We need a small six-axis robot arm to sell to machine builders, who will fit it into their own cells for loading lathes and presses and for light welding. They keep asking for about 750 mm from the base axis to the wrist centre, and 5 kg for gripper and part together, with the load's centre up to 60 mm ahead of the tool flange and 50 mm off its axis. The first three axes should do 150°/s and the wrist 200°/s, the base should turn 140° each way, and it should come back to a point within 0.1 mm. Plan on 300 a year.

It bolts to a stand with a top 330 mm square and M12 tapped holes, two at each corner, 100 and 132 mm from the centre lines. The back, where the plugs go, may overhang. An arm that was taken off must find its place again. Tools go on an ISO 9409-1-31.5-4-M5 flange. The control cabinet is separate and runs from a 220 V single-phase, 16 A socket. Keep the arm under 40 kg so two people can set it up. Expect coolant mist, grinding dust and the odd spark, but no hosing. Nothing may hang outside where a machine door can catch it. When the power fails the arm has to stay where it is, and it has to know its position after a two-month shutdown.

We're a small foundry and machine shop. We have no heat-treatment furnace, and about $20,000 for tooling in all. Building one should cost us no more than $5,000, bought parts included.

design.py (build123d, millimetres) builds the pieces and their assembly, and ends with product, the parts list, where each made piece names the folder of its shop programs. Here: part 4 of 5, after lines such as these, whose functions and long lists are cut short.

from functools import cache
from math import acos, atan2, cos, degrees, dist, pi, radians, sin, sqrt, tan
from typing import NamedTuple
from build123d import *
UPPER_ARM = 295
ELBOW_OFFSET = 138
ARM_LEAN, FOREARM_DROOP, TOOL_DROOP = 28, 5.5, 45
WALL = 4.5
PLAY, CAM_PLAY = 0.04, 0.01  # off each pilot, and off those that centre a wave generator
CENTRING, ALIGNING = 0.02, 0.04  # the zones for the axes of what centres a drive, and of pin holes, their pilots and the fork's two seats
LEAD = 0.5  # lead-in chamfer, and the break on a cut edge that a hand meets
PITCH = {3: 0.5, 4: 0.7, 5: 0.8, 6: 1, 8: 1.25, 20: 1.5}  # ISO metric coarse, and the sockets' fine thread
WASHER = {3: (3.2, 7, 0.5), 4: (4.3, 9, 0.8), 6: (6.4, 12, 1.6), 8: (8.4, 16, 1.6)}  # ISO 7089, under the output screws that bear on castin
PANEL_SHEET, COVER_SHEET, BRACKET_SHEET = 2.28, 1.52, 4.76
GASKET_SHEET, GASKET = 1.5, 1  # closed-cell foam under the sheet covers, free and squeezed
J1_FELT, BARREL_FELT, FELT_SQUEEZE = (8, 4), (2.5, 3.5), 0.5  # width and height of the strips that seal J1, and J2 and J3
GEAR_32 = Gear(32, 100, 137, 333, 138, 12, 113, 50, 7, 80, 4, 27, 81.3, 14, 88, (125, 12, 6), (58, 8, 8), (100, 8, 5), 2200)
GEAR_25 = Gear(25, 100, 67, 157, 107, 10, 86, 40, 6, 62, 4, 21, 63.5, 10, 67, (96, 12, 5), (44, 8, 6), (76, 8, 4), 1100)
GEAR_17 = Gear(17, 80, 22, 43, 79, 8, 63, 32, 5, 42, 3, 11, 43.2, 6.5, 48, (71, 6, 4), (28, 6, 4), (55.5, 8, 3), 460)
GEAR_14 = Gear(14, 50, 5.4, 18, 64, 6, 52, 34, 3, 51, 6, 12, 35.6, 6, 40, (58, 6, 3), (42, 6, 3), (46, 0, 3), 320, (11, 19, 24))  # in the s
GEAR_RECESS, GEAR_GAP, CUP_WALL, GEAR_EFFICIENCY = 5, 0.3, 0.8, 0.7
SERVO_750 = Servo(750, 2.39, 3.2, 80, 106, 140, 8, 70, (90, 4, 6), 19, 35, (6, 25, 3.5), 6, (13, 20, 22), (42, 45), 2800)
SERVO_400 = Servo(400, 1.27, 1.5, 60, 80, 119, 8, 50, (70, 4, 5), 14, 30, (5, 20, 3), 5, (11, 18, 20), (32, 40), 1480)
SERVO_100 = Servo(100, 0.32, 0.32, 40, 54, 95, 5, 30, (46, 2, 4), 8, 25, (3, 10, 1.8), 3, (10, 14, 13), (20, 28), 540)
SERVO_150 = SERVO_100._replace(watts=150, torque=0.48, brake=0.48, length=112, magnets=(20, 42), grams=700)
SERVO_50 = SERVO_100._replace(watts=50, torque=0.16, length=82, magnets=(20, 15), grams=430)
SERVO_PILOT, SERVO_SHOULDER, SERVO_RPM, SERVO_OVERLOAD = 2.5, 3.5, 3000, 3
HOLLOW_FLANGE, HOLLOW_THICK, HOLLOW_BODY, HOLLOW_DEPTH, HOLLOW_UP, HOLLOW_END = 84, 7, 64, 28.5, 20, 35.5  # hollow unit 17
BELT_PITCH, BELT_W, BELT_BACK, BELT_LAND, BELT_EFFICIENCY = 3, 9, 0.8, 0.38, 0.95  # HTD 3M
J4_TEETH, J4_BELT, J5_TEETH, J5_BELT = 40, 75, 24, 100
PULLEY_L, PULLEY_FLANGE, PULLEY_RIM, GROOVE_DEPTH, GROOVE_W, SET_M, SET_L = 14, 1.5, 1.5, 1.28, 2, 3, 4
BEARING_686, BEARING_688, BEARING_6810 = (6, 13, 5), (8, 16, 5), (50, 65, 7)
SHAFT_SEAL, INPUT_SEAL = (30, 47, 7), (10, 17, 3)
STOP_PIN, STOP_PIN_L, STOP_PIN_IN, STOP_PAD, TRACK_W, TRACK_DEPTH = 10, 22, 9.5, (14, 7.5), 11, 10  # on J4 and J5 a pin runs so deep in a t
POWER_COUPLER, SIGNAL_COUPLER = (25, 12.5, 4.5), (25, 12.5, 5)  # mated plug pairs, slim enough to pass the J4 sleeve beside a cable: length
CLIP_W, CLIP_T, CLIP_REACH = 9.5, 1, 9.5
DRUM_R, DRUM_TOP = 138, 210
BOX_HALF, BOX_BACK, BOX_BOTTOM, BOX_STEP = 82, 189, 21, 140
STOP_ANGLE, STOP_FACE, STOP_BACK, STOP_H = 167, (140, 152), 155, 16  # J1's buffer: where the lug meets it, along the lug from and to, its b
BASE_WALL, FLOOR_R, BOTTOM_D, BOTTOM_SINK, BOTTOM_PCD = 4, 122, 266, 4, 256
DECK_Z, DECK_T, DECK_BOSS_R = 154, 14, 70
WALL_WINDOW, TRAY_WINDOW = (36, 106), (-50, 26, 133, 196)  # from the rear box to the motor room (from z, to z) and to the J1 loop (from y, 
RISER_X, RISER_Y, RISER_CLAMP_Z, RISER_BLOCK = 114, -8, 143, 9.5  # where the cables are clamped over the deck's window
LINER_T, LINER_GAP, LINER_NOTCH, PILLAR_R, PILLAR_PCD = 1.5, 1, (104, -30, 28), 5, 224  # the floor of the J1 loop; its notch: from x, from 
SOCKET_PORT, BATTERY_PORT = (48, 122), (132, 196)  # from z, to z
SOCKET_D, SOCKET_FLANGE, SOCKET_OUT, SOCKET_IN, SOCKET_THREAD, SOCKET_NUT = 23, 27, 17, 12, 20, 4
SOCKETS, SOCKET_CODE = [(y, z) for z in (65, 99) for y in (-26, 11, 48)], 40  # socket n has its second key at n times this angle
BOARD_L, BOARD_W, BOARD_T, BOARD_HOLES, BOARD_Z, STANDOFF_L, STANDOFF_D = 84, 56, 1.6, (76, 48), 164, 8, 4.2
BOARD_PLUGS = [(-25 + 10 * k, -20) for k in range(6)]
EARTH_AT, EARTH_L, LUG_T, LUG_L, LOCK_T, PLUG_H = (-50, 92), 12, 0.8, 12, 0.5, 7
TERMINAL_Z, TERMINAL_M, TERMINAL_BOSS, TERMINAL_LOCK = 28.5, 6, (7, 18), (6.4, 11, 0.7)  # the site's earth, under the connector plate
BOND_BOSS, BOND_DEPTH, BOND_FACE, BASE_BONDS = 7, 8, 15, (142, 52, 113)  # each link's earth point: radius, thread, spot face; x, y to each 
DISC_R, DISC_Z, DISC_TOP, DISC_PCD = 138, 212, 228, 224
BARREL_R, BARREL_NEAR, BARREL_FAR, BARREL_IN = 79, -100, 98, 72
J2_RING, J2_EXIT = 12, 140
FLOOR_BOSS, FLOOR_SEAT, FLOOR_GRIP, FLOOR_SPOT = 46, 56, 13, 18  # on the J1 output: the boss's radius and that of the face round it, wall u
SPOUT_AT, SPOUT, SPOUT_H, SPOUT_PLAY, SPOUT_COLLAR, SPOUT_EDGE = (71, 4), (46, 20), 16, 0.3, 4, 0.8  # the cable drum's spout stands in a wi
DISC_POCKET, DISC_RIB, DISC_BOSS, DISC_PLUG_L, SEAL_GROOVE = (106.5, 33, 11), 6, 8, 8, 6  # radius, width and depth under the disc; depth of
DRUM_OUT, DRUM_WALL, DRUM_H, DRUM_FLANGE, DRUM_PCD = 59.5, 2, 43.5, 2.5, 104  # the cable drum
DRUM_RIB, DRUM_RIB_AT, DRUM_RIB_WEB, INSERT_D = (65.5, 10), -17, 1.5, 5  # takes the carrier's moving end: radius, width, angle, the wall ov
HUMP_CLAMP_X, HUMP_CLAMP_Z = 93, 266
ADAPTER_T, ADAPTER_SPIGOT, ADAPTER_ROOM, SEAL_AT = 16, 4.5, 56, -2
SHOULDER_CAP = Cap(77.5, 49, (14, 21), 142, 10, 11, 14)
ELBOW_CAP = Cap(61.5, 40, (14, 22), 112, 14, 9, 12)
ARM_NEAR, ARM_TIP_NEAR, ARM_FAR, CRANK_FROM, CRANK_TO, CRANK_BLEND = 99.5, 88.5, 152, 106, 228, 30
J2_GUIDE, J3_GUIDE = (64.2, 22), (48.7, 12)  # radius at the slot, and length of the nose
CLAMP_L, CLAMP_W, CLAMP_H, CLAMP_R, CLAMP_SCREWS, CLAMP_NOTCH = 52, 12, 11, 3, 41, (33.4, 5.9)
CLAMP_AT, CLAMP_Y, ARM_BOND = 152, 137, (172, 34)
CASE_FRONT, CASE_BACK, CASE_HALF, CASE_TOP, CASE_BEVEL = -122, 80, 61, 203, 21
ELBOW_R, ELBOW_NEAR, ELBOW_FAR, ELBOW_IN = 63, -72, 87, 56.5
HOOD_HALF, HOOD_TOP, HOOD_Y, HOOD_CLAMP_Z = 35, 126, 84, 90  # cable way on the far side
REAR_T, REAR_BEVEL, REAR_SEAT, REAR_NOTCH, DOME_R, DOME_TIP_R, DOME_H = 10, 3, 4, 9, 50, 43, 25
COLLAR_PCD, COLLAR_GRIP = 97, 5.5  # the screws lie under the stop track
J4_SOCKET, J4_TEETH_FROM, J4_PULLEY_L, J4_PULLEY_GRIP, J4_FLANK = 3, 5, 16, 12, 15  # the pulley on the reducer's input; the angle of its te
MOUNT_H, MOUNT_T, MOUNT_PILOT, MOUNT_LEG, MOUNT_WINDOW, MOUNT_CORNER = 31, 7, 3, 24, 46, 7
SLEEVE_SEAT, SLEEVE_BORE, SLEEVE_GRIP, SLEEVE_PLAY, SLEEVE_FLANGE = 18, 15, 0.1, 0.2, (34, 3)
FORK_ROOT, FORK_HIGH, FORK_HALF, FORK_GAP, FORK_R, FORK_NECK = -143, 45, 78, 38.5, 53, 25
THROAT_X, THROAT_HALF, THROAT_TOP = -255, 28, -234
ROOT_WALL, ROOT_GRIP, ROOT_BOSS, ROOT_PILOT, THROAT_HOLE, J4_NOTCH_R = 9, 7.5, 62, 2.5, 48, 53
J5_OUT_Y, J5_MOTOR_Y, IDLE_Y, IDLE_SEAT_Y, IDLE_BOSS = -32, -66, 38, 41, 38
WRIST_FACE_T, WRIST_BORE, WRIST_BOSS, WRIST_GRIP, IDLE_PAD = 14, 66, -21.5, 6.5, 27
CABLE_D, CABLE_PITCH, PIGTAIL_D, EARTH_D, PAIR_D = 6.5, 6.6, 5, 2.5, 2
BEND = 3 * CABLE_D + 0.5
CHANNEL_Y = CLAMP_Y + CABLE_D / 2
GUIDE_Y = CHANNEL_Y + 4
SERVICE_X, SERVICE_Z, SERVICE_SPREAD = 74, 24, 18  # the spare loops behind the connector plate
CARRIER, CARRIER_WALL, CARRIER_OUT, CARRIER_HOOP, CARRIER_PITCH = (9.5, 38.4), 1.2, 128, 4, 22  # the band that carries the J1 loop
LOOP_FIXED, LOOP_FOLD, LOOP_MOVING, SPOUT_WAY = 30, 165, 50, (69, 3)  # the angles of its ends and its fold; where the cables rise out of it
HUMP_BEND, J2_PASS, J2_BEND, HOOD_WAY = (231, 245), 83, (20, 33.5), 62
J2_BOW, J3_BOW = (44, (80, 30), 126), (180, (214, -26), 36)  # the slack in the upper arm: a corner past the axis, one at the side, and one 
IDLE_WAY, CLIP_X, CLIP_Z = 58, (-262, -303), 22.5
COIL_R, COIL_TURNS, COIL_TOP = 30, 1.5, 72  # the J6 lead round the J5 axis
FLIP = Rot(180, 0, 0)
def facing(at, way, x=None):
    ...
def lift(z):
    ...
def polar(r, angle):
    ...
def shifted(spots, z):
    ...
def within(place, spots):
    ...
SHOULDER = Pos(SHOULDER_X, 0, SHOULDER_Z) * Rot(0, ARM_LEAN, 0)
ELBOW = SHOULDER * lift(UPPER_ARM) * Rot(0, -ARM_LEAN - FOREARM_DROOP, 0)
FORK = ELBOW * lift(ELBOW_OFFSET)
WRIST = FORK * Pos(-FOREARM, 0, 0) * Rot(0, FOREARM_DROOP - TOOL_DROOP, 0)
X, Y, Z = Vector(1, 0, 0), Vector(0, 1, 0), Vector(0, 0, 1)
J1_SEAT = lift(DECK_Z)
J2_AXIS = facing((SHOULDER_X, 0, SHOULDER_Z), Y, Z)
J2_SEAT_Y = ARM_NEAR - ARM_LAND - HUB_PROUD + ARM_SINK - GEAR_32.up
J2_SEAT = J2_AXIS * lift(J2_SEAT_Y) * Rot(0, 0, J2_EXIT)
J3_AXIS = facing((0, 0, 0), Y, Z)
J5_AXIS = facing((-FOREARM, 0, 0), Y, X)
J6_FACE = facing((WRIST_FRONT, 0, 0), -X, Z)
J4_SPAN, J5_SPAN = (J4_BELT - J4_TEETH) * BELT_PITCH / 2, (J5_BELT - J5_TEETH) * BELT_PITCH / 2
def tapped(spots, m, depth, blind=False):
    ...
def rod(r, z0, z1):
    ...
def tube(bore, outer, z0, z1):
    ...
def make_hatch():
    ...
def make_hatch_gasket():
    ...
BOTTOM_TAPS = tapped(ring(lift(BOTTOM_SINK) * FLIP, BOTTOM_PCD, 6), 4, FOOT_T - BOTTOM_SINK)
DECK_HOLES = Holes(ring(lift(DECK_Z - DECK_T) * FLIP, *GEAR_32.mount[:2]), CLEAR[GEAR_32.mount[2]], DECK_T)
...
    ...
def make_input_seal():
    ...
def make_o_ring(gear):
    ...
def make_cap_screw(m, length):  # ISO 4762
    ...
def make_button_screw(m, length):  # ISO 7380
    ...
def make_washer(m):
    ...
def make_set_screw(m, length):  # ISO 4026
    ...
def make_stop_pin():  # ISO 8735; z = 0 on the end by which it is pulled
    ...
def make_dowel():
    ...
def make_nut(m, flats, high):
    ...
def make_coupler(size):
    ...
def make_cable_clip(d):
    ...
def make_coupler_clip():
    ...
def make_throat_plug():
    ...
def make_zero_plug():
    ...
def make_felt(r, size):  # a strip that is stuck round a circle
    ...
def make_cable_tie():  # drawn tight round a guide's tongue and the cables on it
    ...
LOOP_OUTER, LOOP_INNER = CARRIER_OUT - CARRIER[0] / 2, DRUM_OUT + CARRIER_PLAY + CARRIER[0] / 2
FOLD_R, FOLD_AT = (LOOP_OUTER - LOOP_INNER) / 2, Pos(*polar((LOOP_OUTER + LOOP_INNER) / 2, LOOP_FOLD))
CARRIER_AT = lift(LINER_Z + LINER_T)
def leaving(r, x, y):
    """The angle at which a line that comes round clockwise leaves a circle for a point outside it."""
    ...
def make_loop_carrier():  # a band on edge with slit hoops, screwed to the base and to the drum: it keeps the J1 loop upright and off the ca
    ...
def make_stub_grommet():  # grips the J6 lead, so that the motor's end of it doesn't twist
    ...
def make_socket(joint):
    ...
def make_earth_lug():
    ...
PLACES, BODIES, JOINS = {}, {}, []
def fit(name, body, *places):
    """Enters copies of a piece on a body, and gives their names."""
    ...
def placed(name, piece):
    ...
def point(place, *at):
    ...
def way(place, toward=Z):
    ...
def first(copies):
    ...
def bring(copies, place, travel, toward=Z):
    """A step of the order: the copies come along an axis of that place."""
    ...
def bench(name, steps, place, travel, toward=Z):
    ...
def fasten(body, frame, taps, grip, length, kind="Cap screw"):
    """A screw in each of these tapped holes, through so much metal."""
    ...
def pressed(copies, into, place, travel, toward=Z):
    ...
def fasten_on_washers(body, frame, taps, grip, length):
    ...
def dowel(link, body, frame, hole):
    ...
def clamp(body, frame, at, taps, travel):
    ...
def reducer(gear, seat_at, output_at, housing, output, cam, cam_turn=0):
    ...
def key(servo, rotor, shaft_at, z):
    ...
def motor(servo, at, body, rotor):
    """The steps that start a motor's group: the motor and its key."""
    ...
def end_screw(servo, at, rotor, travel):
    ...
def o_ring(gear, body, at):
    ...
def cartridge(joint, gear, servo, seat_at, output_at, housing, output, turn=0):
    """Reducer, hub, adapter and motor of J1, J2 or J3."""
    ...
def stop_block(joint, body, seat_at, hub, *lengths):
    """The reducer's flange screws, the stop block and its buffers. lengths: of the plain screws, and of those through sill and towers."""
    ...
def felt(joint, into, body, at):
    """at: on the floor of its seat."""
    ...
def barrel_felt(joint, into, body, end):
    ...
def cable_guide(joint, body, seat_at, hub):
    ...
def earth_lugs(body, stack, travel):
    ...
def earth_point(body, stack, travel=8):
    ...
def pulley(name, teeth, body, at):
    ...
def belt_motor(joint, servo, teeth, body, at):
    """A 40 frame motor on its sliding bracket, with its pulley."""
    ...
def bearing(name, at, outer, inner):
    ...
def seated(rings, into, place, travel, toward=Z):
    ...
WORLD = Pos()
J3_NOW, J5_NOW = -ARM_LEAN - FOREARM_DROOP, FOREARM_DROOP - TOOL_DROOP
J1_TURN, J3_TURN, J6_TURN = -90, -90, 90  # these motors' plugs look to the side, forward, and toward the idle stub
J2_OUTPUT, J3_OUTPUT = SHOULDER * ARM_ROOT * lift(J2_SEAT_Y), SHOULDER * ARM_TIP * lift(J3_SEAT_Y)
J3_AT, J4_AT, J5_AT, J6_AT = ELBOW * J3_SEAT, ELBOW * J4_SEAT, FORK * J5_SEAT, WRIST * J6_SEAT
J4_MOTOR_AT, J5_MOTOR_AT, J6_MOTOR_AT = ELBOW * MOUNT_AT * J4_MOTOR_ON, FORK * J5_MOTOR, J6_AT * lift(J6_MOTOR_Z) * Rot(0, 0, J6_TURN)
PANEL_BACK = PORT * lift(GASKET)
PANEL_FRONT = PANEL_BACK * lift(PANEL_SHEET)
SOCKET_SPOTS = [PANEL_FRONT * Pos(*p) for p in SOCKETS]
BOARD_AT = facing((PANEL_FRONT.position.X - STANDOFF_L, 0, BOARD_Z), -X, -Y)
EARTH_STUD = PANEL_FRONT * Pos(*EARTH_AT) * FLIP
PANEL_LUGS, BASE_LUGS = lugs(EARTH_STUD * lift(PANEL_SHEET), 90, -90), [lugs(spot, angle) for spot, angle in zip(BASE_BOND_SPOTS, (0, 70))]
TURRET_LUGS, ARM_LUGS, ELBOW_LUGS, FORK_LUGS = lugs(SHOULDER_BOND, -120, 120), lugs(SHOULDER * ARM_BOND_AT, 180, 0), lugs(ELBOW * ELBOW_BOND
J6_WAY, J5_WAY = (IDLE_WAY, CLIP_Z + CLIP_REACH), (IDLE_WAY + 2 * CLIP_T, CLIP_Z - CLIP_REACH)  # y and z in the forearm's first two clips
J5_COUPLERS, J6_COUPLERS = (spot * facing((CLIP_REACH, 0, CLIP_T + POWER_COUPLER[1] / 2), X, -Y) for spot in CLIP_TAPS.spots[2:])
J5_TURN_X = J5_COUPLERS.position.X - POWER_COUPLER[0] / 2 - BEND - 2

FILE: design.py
def build_j1():
    """The loop is laid in its carrier in the open tray; the turret is lowered over it, and screwed on through its top."""
    base, turret = fit("Base", "base", WORLD), fit("Turret", "turret", WORLD)
    drive = cartridge("J1", GEAR_32, SERVO_400, J1_SEAT, J1_SEAT, "base", "turret", J1_TURN)
    (carrier_tap, *liner_taps), drum, rib = LINER_TAPS.spots, fit("Cable drum", "turret", DRUM_AT), DRUM_AT * DRUM_RIB_TAP.spots[0]
    turret_group = [first(turret), dowel(turret, "turret", WORLD, FLOOR_DOWEL), felt("J1", turret, "turret", lift(DISC_Z + SEAL_GROOVE) * FLIP),
                    bring(fit("Disc plug, thread lock", "turret", *DISC_SPOTS), WORLD, DISC_PLUG_L + 1, -Z),
                    *bench("cable drum", [first(drum), pressed(fit("Insert", "turret", rib), drum[0], rib, 10)], WORLD, SPOUT_H + 5, -Z), fasten("turret", WORLD, DRUM_TAPS, DRUM_FLANGE, 10, "Cover screw")]
    return [first(base), *bench("J1", drive, WORLD, DRUM_TOP), fasten("base", WORLD, tapped(DECK_HOLES.spots, GEAR_32.mount[2], DECK_T), 0, 25),
            bring(fit("Loop liner", "base", lift(LINER_Z)), WORLD, 55), fasten("base", WORLD, LINER_TAPS._replace(spots=liner_taps), LINER_T, 8, "Button screw"),
            bring(fit("Loop carrier", "base", CARRIER_AT), WORLD, 55), fasten("base", WORLD, LINER_TAPS._replace(spots=[carrier_tap]), LINER_T + CARRIER_WALL, 10, "Button screw"),
            *clamp("base", WORLD, RISER_CLAMP, RISER_TAPS, 80),
            *bench("turret", turret_group, WORLD, DRUM_H + 10), *fasten_on_washers("turret", J1_SEAT, output_taps(GEAR_32), FLOOR_GRIP, 25),
            fasten("turret", DRUM_AT, DRUM_RIB_TAP, CARRIER_WALL, 8, "Button screw"),
            pressed(fit("J1 buffer", "base", Pos(POST_X, 0, DRUM_TOP)), base[0], WORLD, STOP_H + 2)]


def build_j2():
    drive = cartridge("J2", GEAR_32, SERVO_750, J2_SEAT, J2_OUTPUT, "turret", "upper arm")
    arm = fit("Upper arm", "upper arm", SHOULDER)
    arm_group = [first(arm), *[dowel(arm, "upper arm", SHOULDER, hub.dowel) for hub in HUBS]]
    return [*bench("J2", drive, J2_AXIS, 225), *stop_block("J2", "turret", J2_SEAT, HUBS[0], 25, 30, 45), barrel_felt("J2", ["Turret-1"], "turret", J2_AXIS * lift(BARREL_FAR)),
            *bench("upper arm", arm_group, J2_AXIS, 45), *fasten_on_washers("upper arm", J2_OUTPUT, output_taps(GEAR_32), HUBS[0].wall, 25)]


def build_j3():
    drive, housing = cartridge("J3", GEAR_25, SERVO_400, J3_AT, J3_OUTPUT, "elbow", "upper arm", J3_TURN), fit("Elbow housing", "elbow", ELBOW)
    elbow = [first(housing), *bench("J3", drive, J3_AT, 195), *stop_block("J3", "elbow", J3_AT, HUBS[1], 20, 25, 50), barrel_felt("J3", housing, "elbow", ELBOW * J3_AXIS * lift(ELBOW_FAR))]
    return [*bench("elbow", elbow, J3_AT, 40, -Z), *fasten_on_washers("upper arm", J3_OUTPUT, output_taps(GEAR_25), HUBS[1].wall, 20)]


def stop_pin(at):
    return pressed(fit("Stop pin", "forearm", at), "Forearm-1", at, STOP_PIN_L + 1)


def stop_pads(into, body, frame, stop):
    return pressed(fit("Stop pad", body, *within(frame, shifted(stop.pads, -TRACK_DEPTH))), into[0], frame * stop.face, TRACK_DEPTH + 1)


def build_j4():
    unit = fit("Hollow reducer housing", "elbow", J4_AT) + fit("Hollow reducer output", "forearm", J4_AT) + fit("Hollow reducer input", "J4 input", J4_AT)
    pulley_at, mount_at = ELBOW * J4_PULLEY_AT, ELBOW * MOUNT_AT
    drive = [first(unit), bring(fit("J4 pulley", "J4 input", pulley_at), pulley_at, 10), fasten("J4 input", J4_AT, HOLLOW_INPUT_TAPS, J4_PULLEY_GRIP, 16)]
    mount = fit("J4 mount", "elbow", mount_at)
    mount_group = [first(mount), pressed(fit("J4 sleeve", "elbow", mount_at * lift(MOUNT_H)), mount[0], mount_at, SLEEVE_L + 2),
                   fasten("elbow", mount_at, SLEEVE_TAPS, SLEEVE_FLANGE[1], 8, "Cover screw")]
    collar, fork = fit("Collar", "elbow", J4_AT), fit("Forearm", "forearm", FORK)
    fork_group = [first(fork), dowel(fork, "forearm", FORK, ROOT_DOWEL), stop_pin(FORK * ROOT_STOP.spots[0] * lift(ROOT_PIN_OUT))]
    return [*bench("J4", drive, J4_AT, 60), fasten("elbow", ELBOW, J4_TAPS, HOLLOW_THICK, 16),
            bring(collar, J4_AT, 25), fasten("elbow", ELBOW, COLLAR_TAPS, COLLAR_GRIP, 16), stop_pads(collar, "elbow", J4_AT, J4_TRACK),
            bring(fit("J4 belt", "elbow", J4_MOTOR_AT * lift(key_z(SERVO_150))), mount_at, 165),
            *bench("J4 mount", mount_group, mount_at, 235), fasten("elbow", J4_AT, HOLLOW_REAR_TAPS, MOUNT_H, 40),
            *bench("J4 motor", belt_motor("J4", SERVO_150, J4_TEETH, "elbow", J4_MOTOR_AT), mount_at, 170), fasten("elbow", mount_at, MOUNT_TAPS, BRACKET_SHEET, 12),
            *bench("forearm", fork_group, J4_AT, 20), *fasten_on_washers("forearm", J4_AT, HOLLOW_OUTPUT_TAPS, ROOT_GRIP, 12),
            pressed(fit("Throat plug", "forearm", FORK * facing((THROAT_X, 0, 0), -X)), fork[0], J4_AT, 10)]


def build_j5():
    idle_at, cover_at = WRIST * WRIST_IDLE, J5_AT * lift(-GEAR_17.down)
    unit = reducer(GEAR_17, J5_AT, WRIST * WRIST_AXIS * lift(J5_OUT_Y - GEAR_17.up), "forearm", "wrist", "J5 input")
    shaft = [first(fit("J5 shaft", "J5 input", J5_AT)), key(SERVO_100, "J5 input", J5_AT, J5_KEYS[1])]
    cover = fit("J5 input cover", "forearm", cover_at)
    cover_group = [first(cover), seated(bearing(688, J5_AT * lift(J5_BEARING_Z), "forearm", "J5 input"), cover[0], J5_AT, 12),
                   pressed(fit("Input seal", "forearm", cover_at * lift(INPUT_SEAL_Z)), cover[0], J5_AT, 8), o_ring(GEAR_17, "forearm", cover_at)]
    drive = [first(unit), *bench("J5 shaft", shaft, J5_AT, 40, -Z), bring(fit("J5 spacer", "J5 input", J5_AT * lift(J5_CAM_TO)), J5_AT, 25),
             seated(bearing(686, J5_AT * lift(J5_TIP_Z), "wrist", "J5 input"), unit[1], J5_AT, 8),
             *bench("J5 input cover", cover_group, J5_AT, 30, -Z), fasten("forearm", J5_AT, inlet_taps(GEAR_17), INPUT_COVER_GRIP, 8),
             key(SERVO_100, "J5 input", J5_AT, J5_KEYS[0]),
             *pulley(f"Plain pulley {J5_TEETH}", J5_TEETH, "J5 input", J5_AT * lift(J5_KEYS[0]) * FLIP)]
    wrist = fit("Wrist body", "wrist", WRIST)
    wrist_group = [first(wrist), dowel(wrist, "wrist", WRIST, WRIST_DOWEL), stop_pads(wrist, "wrist", WRIST, J5_TRACK)]
    return [seated(bearing(6810, FORK * J5_AXIS * lift(IDLE_SEAT_Y), "forearm", "wrist"), "Forearm-1", idle_at, 45), *bench("wrist body", wrist_group, J4_AT, 130),
            *bench("J5", drive, J5_AT, 55, -Z), fasten("forearm", FORK, J5_TAPS, GEAR_17.thick, 16),
            *fasten_on_washers("wrist", WRIST, tapped(WRIST_HOLES[1].spots, 4, WRIST_GRIP), 0, 12),
            bring(fit("Idle stub", "wrist", idle_at), idle_at, 45), fasten("wrist", WRIST, STUB_TAPS, STUB_L, 20), stop_pin(FORK * J5_STOP_AT),
            *bench("J5 motor", belt_motor("J5", SERVO_100, J5_TEETH, "forearm", J5_MOTOR_AT), J5_MOTOR_AT, 110), fasten("forearm", FORK, J5_MOTOR_TAPS, BRACKET_SHEET, 12),
            {"put": fit("J5 belt", "forearm", J5_AT * lift(J5_KEYS[0])), "in_place": "wound"}]


def build_j6():
    plate_at, output_at = WRIST * J6_FACE, J6_AT * J6_OUTPUT_ON
    tool_at = J6_AT * lift(GEAR_14.up)
    tool = fit("Tool flange", "flange", tool_at)
    drive = [first(fit("J6 plate", "wrist", plate_at)), bring(reducer(GEAR_14, J6_AT, output_at, "wrist", "flange", "J6 rotor", J6_TURN), J6_AT, 15),
             fasten("wrist", plate_at, tapped(J6_BACK_HOLES[1].spots, 3, J6_GEAR_GRIP), 0, 12),
             *bench("J6 motor", motor(SERVO_50, J6_MOTOR_AT, "wrist", "J6 rotor"), J6_AT, 30, -Z), fasten("wrist", plate_at, J6_BACK_HOLES[2], SERVO_50.flange, 10),
             *end_screw(SERVO_50, J6_MOTOR_AT, "J6 rotor", 25),
             *bench("tool flange", [first(tool), dowel(tool, "flange", tool_at, TOOL_DOWEL)], J6_AT, 10), fasten("flange", output_at, output_taps(GEAR_14), TOOL_GRIP, 10)]
    return [*bench("J6", drive, J6_AT, 95), fasten("wrist", WRIST, WRIST_TAPS, J6_CORNER_GRIP, 16)]


def build_panels():
    plate, door = fit("Connector plate", "base", PANEL_BACK), fit("Battery door", "base", PANEL_BACK)
    sockets = [copy for joint, spot in enumerate(SOCKET_SPOTS, 1) for copy in fit(f"J{joint} socket", "base", spot)]
    plate_group = [first(plate), pressed(fit("Earth stud", "base", EARTH_STUD), plate[0], PORT, 15),
                   *earth_lugs("base", PANEL_LUGS, 12), bring(fit("Earth nut", "base", PANEL_LUGS[-1] * lift(LUG_T + LOCK_T)), PORT, 12, -Z),
                   bring(sockets, PORT, 15), bring(fit("Socket nut", "base", *[spot * lift(-PANEL_SHEET) * FLIP for spot in SOCKET_SPOTS]), PORT, 12, -Z)]
    door_group = [first(door), pressed(fit("Standoff", "base", *[PANEL_FRONT * Pos(*p) * FLIP for p in STANDOFFS]), door[0], PORT, 10),
                  bring(fit("Battery board", "base", BOARD_AT), BOARD_AT, 10), fasten("base", BOARD_AT, tapped([Pos(*p) for p in BOARD_SCREWS], 3, STANDOFF_L), BOARD_T, 8)]
    terminal = TERMINAL_TAP.spots[0]
    return [*[step for stack in BASE_LUGS for step in earth_point("base", stack, BOX_BACK - BASE_BONDS[0] + 5)], bring(fit("Port gasket", "base", PORT), PORT, 10),
            *bench("connector plate", plate_group, PORT, 35), fasten("base", WORLD, PORT_TAPS[SOCKET_PORT], GASKET + PANEL_SHEET, 10, "Button screw"),
            *bench("battery door", door_group, PORT, 35), fasten("base", WORLD, PORT_TAPS[BATTERY_PORT], GASKET + PANEL_SHEET, 10, "Button screw"),
            bring(fit("Lock washer M6", "base", terminal), PORT, 6), bring(fit("Washer M6", "base", terminal * lift(TERMINAL_LOCK[2])), PORT, 6),
            fasten("base", WORLD, TERMINAL_TAP, TERMINAL_LOCK[2] + WASHER[TERMINAL_M][2], 12, "Earth screw")]


def wire_wrist():
    """Clips hold both cables, their couplers, and the J6 lead ahead of its coil."""
    near, far, *holders = within(FORK, CLIP_TAPS.spots)
    steps = [bring(fit("Cable clip", "forearm", near), near, 25), bring(fit("Cable clip", "forearm", near * lift(2 * CLIP_T) * Rot(0, 0, 180)), near, 25), bring(fit("Lead clip", "forearm", far), far, 25)]
    for joint, spot, at in zip(("J5", "J6"), holders, within(FORK, [J5_COUPLERS, J6_COUPLERS])):
        clip, power, signal = fit("Coupler clip", "forearm", spot), fit("Power coupler", "forearm", at * FLIP), fit("Signal coupler", "forearm", at)
        JOINS.extend([copy, clip[0], "clamp"] for copy in power + signal)
        steps += bench(f"{joint} couplers", [first(clip), bring(power, at, 20, X), bring(signal, at, 20, X)], spot, 30)
    return [*steps, fasten("forearm", Pos(), tapped([near * lift(2 * CLIP_T), far, *holders], 3, 0), 2 * CLIP_T, 10, "Cover screw"),
            pressed(fit("Stub grommet", "wrist", WRIST * WRIST_IDLE * lift(STUB_L)), "Idle stub-1", near, 30),
            pressed(fit("Zero plug", "forearm", FORK * CHEEK_ZERO.spots[0] * lift(WALL - CHEEK_ZERO.depth)), "Forearm-1", near, 40), *earth_point("forearm", FORK_LUGS)]


def cover(name, body, at, frame, taps, grip, length, kind="Cap screw", travel=55):
    return [bring(fit(name, body, at), at, travel), fasten(body, frame, taps, grip, length, kind)]


def lid(name, gasket, body, at, frame, taps):
    return [bring(fit(gasket, body, at), at, 10), *cover(name, body, at * lift(GASKET), frame, taps, GASKET + COVER_SHEET, 8, "Button screw", 10)]


def close_up():
    steps = [*cable_guide("J2", "turret", J2_SEAT, HUBS[0]), *cable_guide("J3", "elbow", J3_AT, HUBS[1]), *clamp("upper arm", SHOULDER, ARM_CLAMP, CLAMP_TAPS, 25),
             *earth_point("turret", TURRET_LUGS), *earth_point("upper arm", ARM_LUGS), *earth_point("elbow", ELBOW_LUGS),
             *lid("Channel cover", "Channel gasket", "upper arm", SHOULDER * ARM_ROOT * lift(ARM_FAR), SHOULDER, ARM_TAPS),
             *lid("Top lid", "Top gasket", "turret", TOP_LID_AT, WORLD, TOP_TAPS),
             *cover("Shoulder cap", "turret", SHOULDER_CAP_AT, WORLD, SHOULDER_CAP_TAPS, SHOULDER_CAP.seat, 20),
             *cover("Elbow cap", "elbow", ELBOW * ELBOW_CAP_AT, ELBOW, ELBOW_CAP_TAPS, ELBOW_CAP.seat, 25),
             *cover("Rear cover", "elbow", ELBOW * REAR, ELBOW, REAR_TAPS, REAR_SEAT, 12),
             *cover("Bottom plate", "base", lift(BOTTOM_SINK) * FLIP, WORLD, BOTTOM_TAPS, COVER_SHEET, 8, "Button screw")]
    for body, frame, anchor in (("turret", WORLD, HUMP_ANCHOR), ("elbow", ELBOW, HOOD_ANCHOR)):
        steps += clamp(body, frame, anchor.clamp, anchor.clamp_taps, 32) + lid("Hatch", "Hatch gasket", body, frame * anchor.hatch, frame, anchor.hatch_taps)
    for side in SIDES:
        steps += cover("Side cover", "forearm", FORK * side, FORK * side, tapped(shifted(COVER_SPOTS, COVER_GRIP) + shifted(TAIL_SPOTS, TAIL_GRIP), 3, 0), 0, 10, "Cover screw")
    return steps


ORDER = [*build_j1(), *build_j2(), *build_j3(), *build_j4(), *build_j5(), *build_j6(), *wire_wrist(), *build_panels(), *close_up()]


# ================================================================ cables
def cable(corners, d=CABLE_D, finish="black rubber"):
    """Straight runs from corner to corner, each given as (body, point, radius), with bends of three diameters at least."""
    (start_body, start, _), (end_body, end, _) = corners[0], corners[-1]
    through = [(start_body, start, corners[1][1] - start)]
    for (_, before, _), (body, at, r), (_, after, _) in zip(corners, corners[1:], corners[2:]):
        come, go = (at - before).normalized(), (after - at).normalized()
        run = max(r, 3 * d + 0.5) * tan(radians(come.get_angle(go)) / 2)
        through += [(body, at - come * run, come)] * (run > 0.2) + [(body, at + go * run, go)]
    through.append((end_body, end, end - corners[-2][1]))
    apart = [p for p, q in zip(through, through[1:]) if (p[1] - q[1]).length > 1] + through[-1:]
    return {"d": d, "finish": finish, "through": [[body, [round(v, 2) for v in at], [round(v, 4) for v in to.normalized()]] for body, at, to in apart]}


def on(body, frame, *points, r=0):
    return [(body, Vector(point(frame, *p)), r) for p in points]


def round_about(body, frame, r, start, end, steps):
    """The corners of an arc."""
    step = (end - start) / steps
    return on(body, frame, *[polar(r / cos(radians(step / 2)), start + step * (k + 0.5)) for k in range(steps)], r=r)

def socket_end(joint):
    y, z = SOCKETS[joint - 1]
    return PANEL_FRONT.position.X - SOCKET_IN, y, z


def spare_loop(joint, row):
    """From a socket far into the drum and back under the riser clamp, so that the connector plate can be laid aside."""
    (x, y, z), back = socket_end(joint), SERVICE_X - 8 * (joint - 2)
    spread = SERVICE_SPREAD if y > RISER_Y else -SERVICE_SPREAD
    return on("base", WORLD, (x, y, z), (x - 14, y, z), (back, y + spread, z), (back, RISER_Y + row, SERVICE_Z), (RISER_X, RISER_Y + row, SERVICE_Z))


def through_j1(row):
    """Up through the deck, along the carrier, and out of it into the drum's spout. The cables lie one over the other; row is a place among them."""
    level, spout_at = lift(LOOP_Z - row), (SPOUT_WAY[0], SPOUT_WAY[1] - row)
    entry = (LOOP_OUTER - RISER_X * cos(radians(LOOP_FIXED))) / sin(radians(LOOP_FIXED))
    return (on("base", level, (RISER_X, RISER_Y + row), (RISER_X, entry), r=BEND) + round_about("base", level, LOOP_OUTER, LOOP_FIXED, LOOP_FOLD, 4)
            + round_about("base", level * FOLD_AT, FOLD_R, LOOP_FOLD, LOOP_FOLD + 180, 2)
            + round_about("turret", level, LOOP_INNER, LOOP_FOLD, leaving(LOOP_INNER, *spout_at), 4) + on("turret", level, spout_at, r=BEND - CABLE_PITCH))


def to_turret(joint):
    row = (4 - joint) * CABLE_PITCH
    return (spare_loop(joint, row) + through_j1(row)
            + on("turret", WORLD, (SPOUT_WAY[0], SPOUT_WAY[1] - row, HUMP_BEND[0]), (HUMP_CLAMP_X, -row, HUMP_BEND[1]), (HUMP_CLAMP_X, -row, HUMP_CLAMP_Z + CLAMP_W / 2 + BEND + 1)))


def through_j2(row, start):
    """Past the reducer's flange, through the stop block's window and along the guide to its tip. Nothing here moves against the cables."""
    root, (way, nose) = J2_AXIS * Rot(0, 0, J2_EXIT), J2_GUIDE
    return on("turret", root, (J2_PASS, row, start), (J2_PASS, row, J2_SEAT_Y + J2_BEND[0]), (way, row, J2_SEAT_Y + J2_BEND[1]), (way, row, GUIDE_Y), (way - BEND - nose, row, GUIDE_Y), r=BEND)


def bows(row):
    """The corners of the slack on each side of the arm's clamp; row is a place to the right of the middle."""
    (j2_past, j2_side, j2_line), (j3_line, j3_side, j3_past), elbow = J2_BOW, J3_BOW, Vector(UPPER_ARM, 0)
    middle = [Vector(p) for p in ((0, 0), polar(-j2_past, J2_EXIT - ARM_LEAN), j2_side, (j2_line, 0), (j3_line, 0), j3_side, elbow - polar(j3_past, J3_NOW), elbow)]
    corners = []
    for before, at, after, y in zip(middle, middle[1:], middle[2:], (GUIDE_Y, GUIDE_Y, CHANNEL_Y, CHANNEL_Y, GUIDE_Y, GUIDE_Y)):
        come, go = (at - before).normalized(), (after - at).normalized()
        corners.append(at + (come + go).cross(Z) * row / (1 + come.dot(go)) + Z * y)
    return on("upper arm", SHOULDER * ARM_ROOT, *corners, r=BEND)


def through_j3(row, inward):
    """Along the guide, through the stop block's window and the clamp in the hood; it ends inside the box, at that x and y."""
    (way, nose), over = J3_GUIDE, HOOD_CLAMP_Z + CLAMP_W / 2 + BEND
    return (on("elbow", ELBOW * J3_AXIS, (way - BEND - nose, -row, GUIDE_Y), (way, -row, GUIDE_Y), (way, -row, HOOD_WAY), r=BEND)
            + on("elbow", ELBOW, (-row, HOOD_WAY, over), (*inward, over)))


def to_elbow(joint, inward):
    row = (4.5 - joint) * CABLE_PITCH
    return to_turret(joint) + through_j2(row, (joint - 4) * CABLE_PITCH) + bows(row) + through_j3(row, inward)


def to_forearm(joint, way):
    """Round in the rear dome, along the J4 axis through the sleeve, and across to the clips. All of this length takes the twist of J4."""
    row, side, back, top = (joint - 4.5) * CABLE_PITCH, (joint - 5.5) * CABLE_PITCH, CASE_BACK + 13, ELBOW_OFFSET + 2 * BEND + 2
    across = FORK_ROOT - 32 + side
    return (to_elbow(joint, (row, 18)) + on("elbow", ELBOW, (row, 18 + 2 * side, top), (back, side, top), (back, side, ELBOW_OFFSET))
            + on("forearm", FORK, (across, side, 0), (across - 4, *way)))


def coupler_end(at, side):
    x, _, z = point(at, side * POWER_COUPLER[0] / 2, 0, 0)
    return on("forearm", FORK, (x, IDLE_WAY, z))


def coil():
    """The J6 lead winds round the J5 axis like a clock spring, and comes down through the grommet."""
    bend, steps, level = 3 * PIGTAIL_D + 0.5, round(12 * COIL_TURNS), IDLE_WAY - (CABLE_D - PIGTAIL_D) / 2
    wide = bend * (1 + sqrt(2))
    radii = [COIL_R + 1 + (wide - COIL_R) * max(0, k + 4 - steps) / 3 for k in range(steps)]
    turns = [(*polar(r, -105 - 30 * k), level + (COIL_TOP - level) * k / steps) for k, r in enumerate(radii)]
    inward = FORK * J5_AXIS * Rot(0, 0, -90 - 30 * steps)
    return (on("forearm", FORK, (CLIP_X[1] - CLIP_W, level, J6_WAY[1])) + on("forearm", FORK * J5_AXIS, turns[0]) + on("wrist", FORK * J5_AXIS, *turns[1:])
            + on("wrist", inward, (wide, -bend, COIL_TOP), (bend, -bend, COIL_TOP), (0, 0, COIL_TOP)))


def into_plug(body, at, servo, side, run):
    """A cable's last run, toward that side of a motor's plug."""
    high, wide, long = servo.plug
    end = Vector(servo.frame / 2 + high / 2 * (1 + side.X), wide / 2 * side.Y, plug_z(servo) + long / 2 * side.Z)
    return on(body, at, end + side * run, end)


def motor_cables():
    j1, j2, j3 = (seat_at * lift(-gear.down - ADAPTER_T) for seat_at, gear in ((J1_SEAT * Rot(0, 0, J1_TURN), GEAR_32), (J2_SEAT, GEAR_32), (J3_AT * Rot(0, 0, J3_TURN), GEAR_25)))
    x, y, z = socket_end(1)
    j5_back, j5_plug = J5_COUPLERS.position, into_plug("forearm", J5_MOTOR_AT, SERVO_100, -Z, 20)
    j5_across = (FORK.inverse() * Pos(j5_plug[1][1])).position.X
    return [cable(on("base", WORLD, (x, y, z), (x - 14, y, z), (FLOOR_R - 12, y - 25, z - 10), (SERVICE_X - 20, -100, z - 10)) + into_plug("base", j1, SERVO_400, X, 60)),
            cable(to_turret(2) + into_plug("turret", j2, SERVO_750, Z, 40)),
            cable(to_elbow(3, (-34, 28)) + on("elbow", ELBOW, (-54, 24, 10)) + into_plug("elbow", j3, SERVO_400, Z, 20)),
            cable(to_elbow(4, (-11, 34)) + into_plug("elbow", J4_MOTOR_AT, SERVO_150, Z, 30)),
            cable(to_forearm(5, J5_WAY) + on("forearm", FORK, (J5_TURN_X, *J5_WAY), (J5_TURN_X, IDLE_WAY, j5_back.Z)) + coupler_end(J5_COUPLERS, -1)),
            cable(to_forearm(6, J6_WAY) + coupler_end(J6_COUPLERS, -1)),
            cable(coupler_end(J5_COUPLERS, 1) + on("forearm", FORK, (j5_across, IDLE_WAY, j5_back.Z)) + j5_plug, PIGTAIL_D),
            cable(coupler_end(J6_COUPLERS, 1) + coil() + into_plug("wrist", J6_MOTOR_AT, SERVO_50, X, 0)[1:], PIGTAIL_D)]


def battery_leads():
    """A pair from each plug of the battery board to its socket, in a hanging loop that lets the door off."""
    leads = []
    for joint, (u, v) in enumerate(BOARD_PLUGS, 1):
        x, y, z = socket_end(joint)
        plug = on("base", BOARD_AT, (u, v, BOARD_T + PLUG_H), (u, v, BOARD_T + PLUG_H + 18 + 2 * joint))
        low, beside = SOCKET_PORT[0] - 2, y + (6 + joint // 4 * 2) * (-1 if y > RISER_Y else 1)
        leads.append(cable(plug + on("base", WORLD, (plug[1][1].X, beside, low), (x - 9, beside, low), (x - 9, beside, z + 3), (x, beside, z + 3)), PAIR_D, "red plastic"))
    return leads


def lug_end(body, at, run=10):
    return on(body, at, (LUG_L, 0, 2), (LUG_L + run, 0, 2))


def down_barrel(body, at, depth):
    """From a lug on a barrel's end back along its motor."""
    return lug_end(body, at) + on(body, at, (LUG_L + 10, 0, -depth))


def earth_leads():
    """From socket 1 to the connector plate, on to the base, and from link to link beside the motor cables."""
    (x, y, z), beside = socket_end(1), (CABLE_PITCH + EARTH_D) / 2
    row, edge, low = -2 * CABLE_PITCH - beside, -1.5 * CABLE_PITCH - beside, beside + 1
    box_x, box_y, box_z = BASE_BONDS
    over, arm = GUIDE_Y + low - LEAD, SHOULDER * ARM_ROOT  # over J2 the lead rides on top of the cables' bow, and so shares its slack
    bow = (on("turret", J2_AXIS * Rot(0, 0, J2_EXIT), (8, edge, over)) + [(body, at + Y * (over - GUIDE_Y), r) for body, at, r in bows(0)[:2]]
           + on("upper arm", arm, (ARM_BOND[0] - 60, ARM_BOND[1] + 10, over)))
    runs = [lug_end("base", PANEL_LUGS[0], 8) + on("base", WORLD, (x - 16, y - 20, z - 6), (x - 16, y - 6, z - 6), (x, y - 6, z - 6)),
            lug_end("base", PANEL_LUGS[1]) + on("base", WORLD, (x - 12, -box_y - 8, box_z), (x - 12, -box_y - 8, WALL_WINDOW[0]), (box_x + 2, -box_y - 8, WALL_WINDOW[0])) + lug_end("base", BASE_LUGS[0][0])[::-1],
            lug_end("base", BASE_LUGS[1][0]) + on("base", WORLD, (box_x + 8, RISER_Y + row, DECK_Z + 4), (RISER_X, RISER_Y + row, DECK_Z + 4)) + through_j1(row)
            + on("turret", WORLD, (SPOUT_WAY[0], SPOUT_WAY[1] - row, HUMP_CLAMP_Z), (0, -30, HUMP_CLAMP_Z + 12)) + down_barrel("turret", TURRET_LUGS[0], 70)[::-1],
            down_barrel("turret", TURRET_LUGS[1], 70) + through_j2(edge, 30) + bow + lug_end("upper arm", ARM_LUGS[0], 20)[::-1],
            lug_end("upper arm", ARM_LUGS[1]) + bows(edge)[-2:] + through_j3(edge, (26, 30)) + on("elbow", ELBOW, (42, 22, 46)) + down_barrel("elbow", ELBOW_LUGS[0], 60)[::-1],
            down_barrel("elbow", ELBOW_LUGS[1], 45) + on("elbow", ELBOW, (36, -30, 70), (36, -30, ELBOW_OFFSET - low), (10, 0, ELBOW_OFFSET - low))
            + on("forearm", FORK, (FORK_ROOT - 22, 0, -low)) + lug_end("forearm", FORK_LUGS[0], 14)[::-1]]
    return [cable(run, EARTH_D, "green plastic") for run in runs]


# ================================================================ entries of the product
def threads(*sets, male=False):
    return [{"male": male, "d": h.d, "pitch": PITCH[h.d], "from": point(spot), "to": point(spot, 0, 0, -h.depth)} for h in sets for spot in h.spots]


def made(folder, material, finish):
    return {"folder": folder, "material": material, "finish": finish}


def bought(name, material, finish, grams, *taps, male=False):
    return {"bought": name, "material": material, "finish": finish, "grams": round(grams, 1)} | ({"threads": threads(*taps, male=male)} if taps else {})


def gear_entries(gear):
    name = f"strain wave reducer, housed cup unit {gear.size}, {gear.ratio} to 1, {gear.rated} N m, with crossed roller output bearing"
    cam = [cam_taps(gear)] * (gear.size > 20)
    return {f"Size {gear.size} reducer housing": bought(name, "alloy steel", "bright steel", 0.55 * gear.grams, flange_taps(gear), inlet_taps(gear)),
            f"Size {gear.size} reducer flexspline": bought(name, "alloy steel", "bright steel", 0.33 * gear.grams, output_taps(gear)),
            f"Size {gear.size} reducer wave generator": bought(name, "bearing steel", "ground steel", 0.12 * gear.grams, *cam)}


def servo_entries(servo):
    name = f"AC servo motor 220 V, {servo.watts} W, {servo.torque} N m, {SERVO_RPM} rpm, with oil seal, 24 V brake {servo.brake} N m and multi-turn absolute encoder"
    return {f"{servo.watts} W servo stator": bought(name, "aluminium", "black paint", 0.8 * servo.grams),
            f"{servo.watts} W servo rotor": bought(name, "alloy steel", "ground steel", 0.2 * servo.grams, shaft_tap(servo))}


def screw_entries():
    standard = {"Cap": "ISO4762", "Cover": "ISO4762", "Earth": "ISO4762", "Button": "ISO7380"}
    return {name: {"bought": f"{standard[name.split()[0]]} {name.split()[2].strip(',')}", "finish": "zinc steel" if "zinc" in name else "blackened steel"} for name in PLACES if " screw M" in name}


def fits(*seats):
    """Bores and spigots, each as (place at its mouth, diameter, ISO band), and the zone that its axis keeps to if that matters."""
    return {"general": "ISO 2768-mK",
            "features": [{"at": point(place, d / 2, 0, -0.8), "size": band, "ra": 1.6} | ({"position": zone[0]} if zone else {}) for place, d, band, *zone in seats]}


def pinned(hole):
    return hole.spots[0], hole.d, "H7", ALIGNING


def adapter_fits(gear, servo):
    return fits((lift(ADAPTER_SPIGOT), gear.recess - CAM_PLAY, "h6", CENTRING), (lift(-ADAPTER_T) * FLIP, servo.pilot, "H7", CENTRING), (lift(SEAL_AT), SHAFT_SEAL[1], "H8"))


def hub_fits(servo):
    return fits((lift(hub_end(servo)), HUB_PILOT, "h6", CENTRING / 2), (lift(hub_end(servo)) * Rot(0, 0, 180), servo.shaft, "H7"), (lift(SEAL_AT), SHAFT_SEAL[0], "h9"))


def hinge(name, on_body, moves, at, limits=None):
    return {"name": name, "type": "hinge", "on": on_body, "moves": moves, "at": point(at), "axis": way(at)} | ({"range": list(limits)} if limits else {})


def geared(follows, joint, ratio, cam, spline):
    return {"follows": follows, "drive": joint, "ratio": ratio, "between": [cam, spline], "unit": True}


def drive(joint, servo, copy, gear, efficiency=GEAR_EFFICIENCY, drag=0):
    """Each torque is the smaller of the reducer's rating and what the motor gives through it."""
    rated, peak = (int((share * servo.torque * efficiency - drag) * gear.ratio) for share in (1, SERVO_OVERLOAD))
    return {"joint": joint, "by": [f"{servo.watts} W servo {part}-{copy}" for part in ("stator", "rotor")], "rated": min(gear.rated, rated),
            "peak": min(gear.peak, peak), "speed": SERVO_RPM * 6 / gear.ratio, "brake": True}


PAINT, CAST, BAR = "#f03c1c paint", "aluminium A356", "aluminium 6061-T6"
BUFFER = "rubber"
HOLLOW_NAME = "strain wave reducer, hollow unit 17, 80 to 1, 22 N m, bore 19, with crossed roller output bearing"
THIN_BEARING, SEALED_BEARING = "thin section ball bearing 6810-2RS, 50 x 65 x 7", "ball bearing 688-2RS, 8 x 16 x 5"

if __name__ == "__main__":
    assembly = Compound(children=[
        *placed("Base", make_base()),  # Base
        *placed("J1 adapter", make_j1_adapter()),  # J1 adapter
        *placed("Shaft seal", make_shaft_seal()),  # Shaft seal
        *placed("Size 32 reducer housing", make_gear_housing(GEAR_32)),  # Size 32 reducer housing
        *placed("Size 32 reducer flexspline", make_flexspline(GEAR_32)),  # Size 32 reducer flexspline
        *placed("Size 32 reducer wave generator", make_wave_generator(GEAR_32)),  # Size 32 reducer wave generator
        *placed("Cam hub 14", make_cam_hub_14()),  # Cam hub 14
        *placed("O-ring 85", make_o_ring(GEAR_32)),  # O-ring 85
        *placed("400 W servo stator", make_servo_stator(SERVO_400)),  # 400 W servo stator
        *placed("400 W servo rotor", make_servo_rotor(SERVO_400)),  # 400 W servo rotor
        *placed("Key 5x20", make_key(SERVO_400)),  # Key 5x20
        *placed("End washer M5", make_end_washer(5)),  # End washer M5
        *placed("Loop liner", make_loop_liner()),  # Loop liner
        *placed("Loop carrier", make_loop_carrier()),  # Loop carrier
        *placed("Cable drum", make_cable_drum()),  # Cable drum
        *placed("Insert", tube(4, INSERT_D, -DRUM_RIB_TAP.depth, 0)),  # Insert
        *placed("Turret", make_turret()),  # Turret
        *placed("J1 felt", make_felt(SEAL_R - J1_FELT[0] / 2, J1_FELT)),  # J1 felt
        *placed("Disc plug, thread lock", make_set_screw(DISC_TAPS.d, DISC_PLUG_L)),  # Disc plug, thread lock
        *placed("J1 buffer", make_j1_buffer()),  # J1 buffer
        *placed("Cable clamp", make_cable_clamp()),  # Cable clamp
        *placed("J2 adapter", make_j2_adapter()),  # J2 adapter
        *placed("Cam hub 19", make_cam_hub_19()),  # Cam hub 19
        *placed("750 W servo stator", make_servo_stator(SERVO_750)),  # 750 W servo stator
        *placed("750 W servo rotor", make_servo_rotor(SERVO_750)),  # 750 W servo rotor
        *placed("Key 6x25", make_key(SERVO_750)),  # Key 6x25
        *placed("End washer M6", make_end_washer(6)),  # End washer M6
        *placed("Upper arm", make_upper_arm()),  # Upper arm
        *placed("J2 buffer", make_j2_buffer()),  # J2 buffer
        *placed("J3 buffer", make_j3_buffer()),  # J3 buffer
        *placed("J2 felt", make_felt(BARREL_IN, BARREL_FELT)),  # J2 felt
        *placed("J3 felt", make_felt(ELBOW_IN, BARREL_FELT)),  # J3 felt
        *placed("J2 stop block", make_j2_stop_block()),  # J2 stop block
        *placed("J3 adapter", make_j3_adapter()),  # J3 adapter
        *placed("Size 25 reducer housing", make_gear_housing(GEAR_25)),  # Size 25 reducer housing
        *placed("Size 25 reducer flexspline", make_flexspline(GEAR_25)),  # Size 25 reducer flexspline
        *placed("Size 25 reducer wave generator", make_wave_generator(GEAR_25)),  # Size 25 reducer wave generator
        *placed("O-ring 64", make_o_ring(GEAR_25)),  # O-ring 64
        *placed("Elbow housing", make_elbow_housing()),  # Elbow housing
        *placed("J3 stop block", make_j3_stop_block()),  # J3 stop block
        *placed("Hollow reducer housing", make_hollow_housing()),  # Hollow reducer housing
        *placed("Hollow reducer output", make_hollow_output()),  # Hollow reducer output
        *placed("Hollow reducer input", make_hollow_input()),  # Hollow reducer input
        *placed("J4 pulley", make_j4_pulley()),  # J4 pulley
        *placed("J4 mount", make_j4_mount()),  # J4 mount
        *placed("150 W servo stator", make_servo_stator(SERVO_150)),  # 150 W servo stator
        *placed("150 W servo rotor", make_servo_rotor(SERVO_150)),  # 150 W servo rotor
        *placed("100 W servo stator", make_servo_stator(SERVO_100)),  # 100 W servo stator
        *placed("100 W servo rotor", make_servo_rotor(SERVO_100)),  # 100 W servo rotor
        *placed("Key 3x10", make_key(SERVO_100)),  # Key 3x10
        *placed("Motor bracket", make_motor_bracket()),  # Motor bracket
        *placed("Pulley 40", make_pulley(J4_TEETH, FLIP)),  # Pulley 40
        *placed("Set screw, thread lock", make_set_screw(SET_M, SET_L)),  # Set screw, thread lock
        *placed("Collar", make_collar()),  # Collar
        *placed("Stop pad", make_stop_pad()),  # Stop pad
        *placed("Stop pin", make_stop_pin()),  # Stop pin
        *placed("Power coupler", make_coupler(POWER_COUPLER)),  # Power coupler
        *placed("Signal coupler", make_coupler(SIGNAL_COUPLER)),  # Signal coupler
        *placed("Forearm", make_forearm()),  # Forearm
        *placed("J4 sleeve", make_j4_sleeve()),  # J4 sleeve
        *placed("Dowel", make_dowel()),  # Dowel
        *placed("J4 belt", make_belt(J4_TEETH, J4_SPAN)),  # J4 belt
        *placed("Throat plug", make_throat_plug()),  # Throat plug
        *placed("Zero plug", make_zero_plug()),  # Zero plug
        *placed("Size 17 reducer housing", make_gear_housing(GEAR_17)),  # Size 17 reducer housing
        *placed("Size 17 reducer flexspline", make_flexspline(GEAR_17)),  # Size 17 reducer flexspline
        *placed("Size 17 reducer wave generator", make_wave_generator(GEAR_17, (J5_CAM_FROM, J5_CAM_TO))),  # Size 17 reducer wave generator
        *placed("J5 shaft", make_j5_shaft()),  # J5 shaft
        *placed("J5 input cover", make_j5_input_cover()),  # J5 input cover
        *placed("Bearing 688 outer ring", make_outer_ring(BEARING_688)),  # Bearing 688 outer ring
        *placed("Bearing 688 inner ring", make_inner_ring(BEARING_688)),  # Bearing 688 inner ring
        *placed("Input seal", make_input_seal()),  # Input seal
        *placed("O-ring 45", make_o_ring(GEAR_17)),  # O-ring 45
        *placed("J5 spacer", make_j5_spacer()),  # J5 spacer
        *placed("Bearing 686 outer ring", make_outer_ring(BEARING_686)),  # Bearing 686 outer ring
        *placed("Bearing 686 inner ring", make_inner_ring(BEARING_686)),  # Bearing 686 inner ring
        *placed("Pulley 24", make_pulley(J5_TEETH, Pos(), FLIP)),  # Pulley 24
        *placed("Plain pulley 24", make_pulley(J5_TEETH)),  # Plain pulley 24
        *placed("Stub grommet", make_stub_grommet()),  # Stub grommet
        *placed("Bearing 6810 outer ring", make_outer_ring(BEARING_6810)),  # Bearing 6810 outer ring
        *placed("Bearing 6810 inner ring", make_inner_ring(BEARING_6810)),  # Bearing 6810 inner ring
        *placed("Wrist body", make_wrist_body()),  # Wrist body
        *placed("Idle stub", make_idle_stub()),  # Idle stub
        *placed("Cable clip", make_cable_clip(CABLE_D)),  # Cable clip
        *placed("Lead clip", make_cable_clip(PIGTAIL_D)),  # Lead clip
        *placed("Coupler clip", make_coupler_clip()),  # Coupler clip
        *placed("J5 belt", make_belt(J5_TEETH, J5_SPAN)),  # J5 belt
        *placed("J6 plate", make_j6_plate()),  # J6 plate
        *placed("Size 14 reducer housing", make_gear_housing(GEAR_14)),  # Size 14 reducer housing
        *placed("Size 14 reducer flexspline", make_flexspline(GEAR_14)),  # Size 14 reducer flexspline
        *placed("Size 14 reducer wave generator", make_wave_generator(GEAR_14, J6_CAM_HUB)),  # Size 14 reducer wave generator
        *placed("50 W servo stator", make_servo_stator(SERVO_50)),  # 50 W servo stator
        *placed("50 W servo rotor", make_servo_rotor(SERVO_50)),  # 50 W servo rotor
        *placed("End washer M3", make_end_washer(3)),  # End washer M3
        *placed("Tool flange", make_tool_flange()),  # Tool flange
        *placed("Connector plate", make_connector_plate()),  # Connector plate
        *placed("Standoff", tube(3, STANDOFF_D, 0, STANDOFF_L)),  # Standoff
        *placed("Earth stud", rod(2, 0, EARTH_L)),  # Earth stud
        *placed("Earth lug", make_earth_lug()),  # Earth lug
        *placed("Lock washer M4", tube(4.3, 8, 0, LOCK_T)),  # Lock washer M4
        *placed("Lock washer M6", tube(*TERMINAL_LOCK[:2], 0, TERMINAL_LOCK[2])),  # Lock washer M6
        *placed("Earth nut", make_nut(4, 7, 3.2)),  # Earth nut
        *placed("J1 socket", make_socket(1)),  # J1 socket
        *placed("J2 socket", make_socket(2)),  # J2 socket
        *placed("J3 socket", make_socket(3)),  # J3 socket
        *placed("J4 socket", make_socket(4)),  # J4 socket
        *placed("J5 socket", make_socket(5)),  # J5 socket
        *placed("J6 socket", make_socket(6)),  # J6 socket
        *placed("Socket nut", make_nut(SOCKET_THREAD, 24, SOCKET_NUT)),  # Socket nut
        *placed("Battery door", make_battery_door()),  # Battery door
        *placed("Battery board", make_battery_board()),  # Battery board
        *placed("Port gasket", make_port_gasket()),  # Port gasket
        *placed("J2 guide", make_j2_guide()),  # J2 guide
        *placed("J3 guide", make_j3_guide()),  # J3 guide
        *placed("Cable tie", make_cable_tie()),  # Cable tie
        *placed("Channel gasket", make_channel_gasket()),  # Channel gasket
        *placed("Channel cover", make_channel_cover()),  # Channel cover
        *placed("Shoulder cap", make_shoulder_cap()),  # Shoulder cap
        *placed("Elbow cap", make_elbow_cap()),  # Elbow cap
        *placed("Rear cover", make_rear_cover()),  # Rear cover
        *placed("Bottom plate", make_bottom_plate()),  # Bottom plate
        *placed("Top gasket", make_top_gasket()),  # Top gasket
        *placed("Top lid", make_top_lid()),  # Top lid
        *placed("Hatch gasket", make_hatch_gasket()),  # Hatch gasket
        *placed("Hatch", make_hatch()),  # Hatch
        *placed("Side cover", make_side_cover()),  # Side cover
        *placed("Washer M3", make_washer(3)),  # Washer M3
        *placed("Washer M4", make_washer(4)),  # Washer M4
        *placed("Washer M6", make_washer(6)),  # Washer M6
        *placed("Washer M8", make_washer(8)),  # Washer M8
        *placed("Button screw M4x8, thread lock", make_button_screw(4, 8)),  # Button screw M4x8, thread lock
        *placed("Button screw M4x10, thread lock", make_button_screw(4, 10)),  # Button screw M4x10, thread lock
        *placed("Cap screw M3x8, thread lock", make_cap_screw(3, 8)),  # Cap screw M3x8, thread lock
        *placed("Cap screw M3x10, thread lock", make_cap_screw(3, 10)),  # Cap screw M3x10, thread lock
        *placed("Cap screw M3x12, thread lock", make_cap_screw(3, 12)),  # Cap screw M3x12, thread lock
        *placed("Cap screw M3x16, thread lock", make_cap_screw(3, 16)),  # Cap screw M3x16, thread lock
        *placed("Cap screw M3x20, thread lock", make_cap_screw(3, 20)),  # Cap screw M3x20, thread lock
        *placed("Cap screw M4x10, thread lock", make_cap_screw(4, 10)),  # Cap screw M4x10, thread lock
        *placed("Cap screw M4x12, thread lock", make_cap_screw(4, 12)),  # Cap screw M4x12, thread lock
        *placed("Cap screw M4x16, thread lock", make_cap_screw(4, 16)),  # Cap screw M4x16, thread lock
        *placed("Cap screw M4x20, thread lock", make_cap_screw(4, 20)),  # Cap screw M4x20, thread lock
        *placed("Cap screw M4x25, thread lock", make_cap_screw(4, 25)),  # Cap screw M4x25, thread lock
        *placed("Cap screw M4x40, thread lock", make_cap_screw(4, 40)),  # Cap screw M4x40, thread lock
        *placed("Cap screw M5x12, thread lock", make_cap_screw(5, 12)),  # Cap screw M5x12, thread lock
        *placed("Cap screw M5x16, thread lock", make_cap_screw(5, 16)),  # Cap screw M5x16, thread lock
        *placed("Cap screw M5x20, thread lock", make_cap_screw(5, 20)),  # Cap screw M5x20, thread lock
        *placed("Cap screw M5x25, thread lock", make_cap_screw(5, 25)),  # Cap screw M5x25, thread lock
        *placed("Cap screw M5x50, thread lock", make_cap_screw(5, 50)),  # Cap screw M5x50, thread lock
        *placed("Cap screw M6x12, thread lock", make_cap_screw(6, 12)),  # Cap screw M6x12, thread lock
        *placed("Cap screw M6x16, thread lock", make_cap_screw(6, 16)),  # Cap screw M6x16, thread lock
        *placed("Cap screw M6x20, thread lock", make_cap_screw(6, 20)),  # Cap screw M6x20, thread lock
        *placed("Cap screw M6x25, thread lock", make_cap_screw(6, 25)),  # Cap screw M6x25, thread lock
        *placed("Cap screw M6x30, thread lock", make_cap_screw(6, 30)),  # Cap screw M6x30, thread lock
        *placed("Cap screw M6x45, thread lock", make_cap_screw(6, 45)),  # Cap screw M6x45, thread lock
        *placed("Cap screw M8x25, thread lock", make_cap_screw(8, 25)),  # Cap screw M8x25, thread lock
        *placed("Cover screw M3x8, nylon patch", make_cap_screw(3, 8)),  # Cover screw M3x8, nylon patch
        *placed("Cover screw M3x10, nylon patch", make_cap_screw(3, 10)),  # Cover screw M3x10, nylon patch
        *placed("Earth screw M4x8, zinc plated", make_cap_screw(4, 8)),  # Earth screw M4x8, zinc plated
        *placed("Earth screw M6x12, zinc plated", make_cap_screw(6, 12)),  # Earth screw M6x12, zinc plated
    ])

    product = {
        "name": "Six-axis industrial robot arm, 750 mm reach, 5 kg",
        "yearly": 300,

        "pieces": {
            **{name: made(name.lower().replace(" ", "_"), material, finish) for names, material, finish in (
                (("Base", "Turret", "Shoulder cap", "Upper arm", "Elbow housing", "Elbow cap", "Rear cover", "Forearm", "Wrist body"), CAST, PAINT),
                (("Collar",), BAR, PAINT),
                (("J1 adapter", "J2 adapter", "J3 adapter", "J2 stop block", "J3 stop block", "J4 pulley", "J4 mount", "J5 input cover", "J5 spacer", "Idle stub"), BAR, "aluminium"),
                (("J6 plate",), BAR, "#46474a paint"),
                (("Cam hub 14", "Cam hub 19", "J5 shaft"), "steel C45", "bright steel"),
                (("Tool flange",), "steel C45", "blackened steel"),
                (("Connector plate", "Battery door", "Hatch", "Top lid", "Channel cover", "Bottom plate"), "aluminium 5052-H32", PAINT),
                (("Motor bracket",), "mild steel S235", "zinc steel"),
                (("Side cover",), "ABS", PAINT),
                (("Loop liner", "Cable clamp", "J4 sleeve"), "acetal (POM)", "white plastic"),
                (("Cable drum",), "PA6", "black plastic"),
                (("J2 guide", "J3 guide"), "PA12", "grey plastic"),
                (("Port gasket", "Top gasket", "Hatch gasket", "Channel gasket"), "foam", "black rubber"),
                (("J1 buffer",), BUFFER, "#f03c1c plastic"),
                (("J2 buffer", "J3 buffer", "Stop pad"), BUFFER, "black rubber"),
                (("Battery board",), "FR4", "green plastic")) for name in names},
            **{name: entry for gear in (GEAR_32, GEAR_25, GEAR_17, GEAR_14) for name, entry in gear_entries(gear).items()},
            **{name: entry for servo in (SERVO_750, SERVO_400, SERVO_150, SERVO_100, SERVO_50) for name, entry in servo_entries(servo).items()},
            "Hollow reducer housing": bought(HOLLOW_NAME, "alloy steel", "grey steel", 680, HOLLOW_REAR_TAPS),
            "Hollow reducer output": bought(HOLLOW_NAME, "bearing steel", "bright steel", 200, HOLLOW_OUTPUT_TAPS),
            "Hollow reducer input": bought(HOLLOW_NAME, "alloy steel", "bright steel", 120, HOLLOW_INPUT_TAPS),
            **{name: bought(f"hubless pulley HTD 3M, {teeth} teeth, {flanges}, {PULLEY_L} wide, bore {SERVO_100.shaft}", "aluminium 6061", "aluminium", grams, set_screw_taps(teeth))
               for name, teeth, flanges, grams in (("Pulley 40", J4_TEETH, "one flange", 39), ("Pulley 24", J5_TEETH, "two flanges", 13), ("Plain pulley 24", J5_TEETH, "no flange", 12))},
            **{f"{joint} belt": bought(f"timing belt HTD 3M, 3 mm pitch, {BELT_W} wide, endless, {teeth * BELT_PITCH} long", "rubber", "black rubber", 0.06 * teeth) | {"flexible": True}
               for joint, teeth in (("J4", J4_BELT), ("J5", J5_BELT))},
            **{f"Bearing 686 {part} ring": {"bought": "BEARING 686"} for part in ("outer", "inner")},
            "Bearing 688 outer ring": bought(SEALED_BEARING, "bearing steel", "ground steel", 2.4),
            "Bearing 688 inner ring": bought(SEALED_BEARING, "bearing steel", "ground steel", 1.4),
            "Bearing 6810 outer ring": bought(THIN_BEARING, "bearing steel", "ground steel", 30),
            "Bearing 6810 inner ring": bought(THIN_BEARING, "bearing steel", "ground steel", 21),
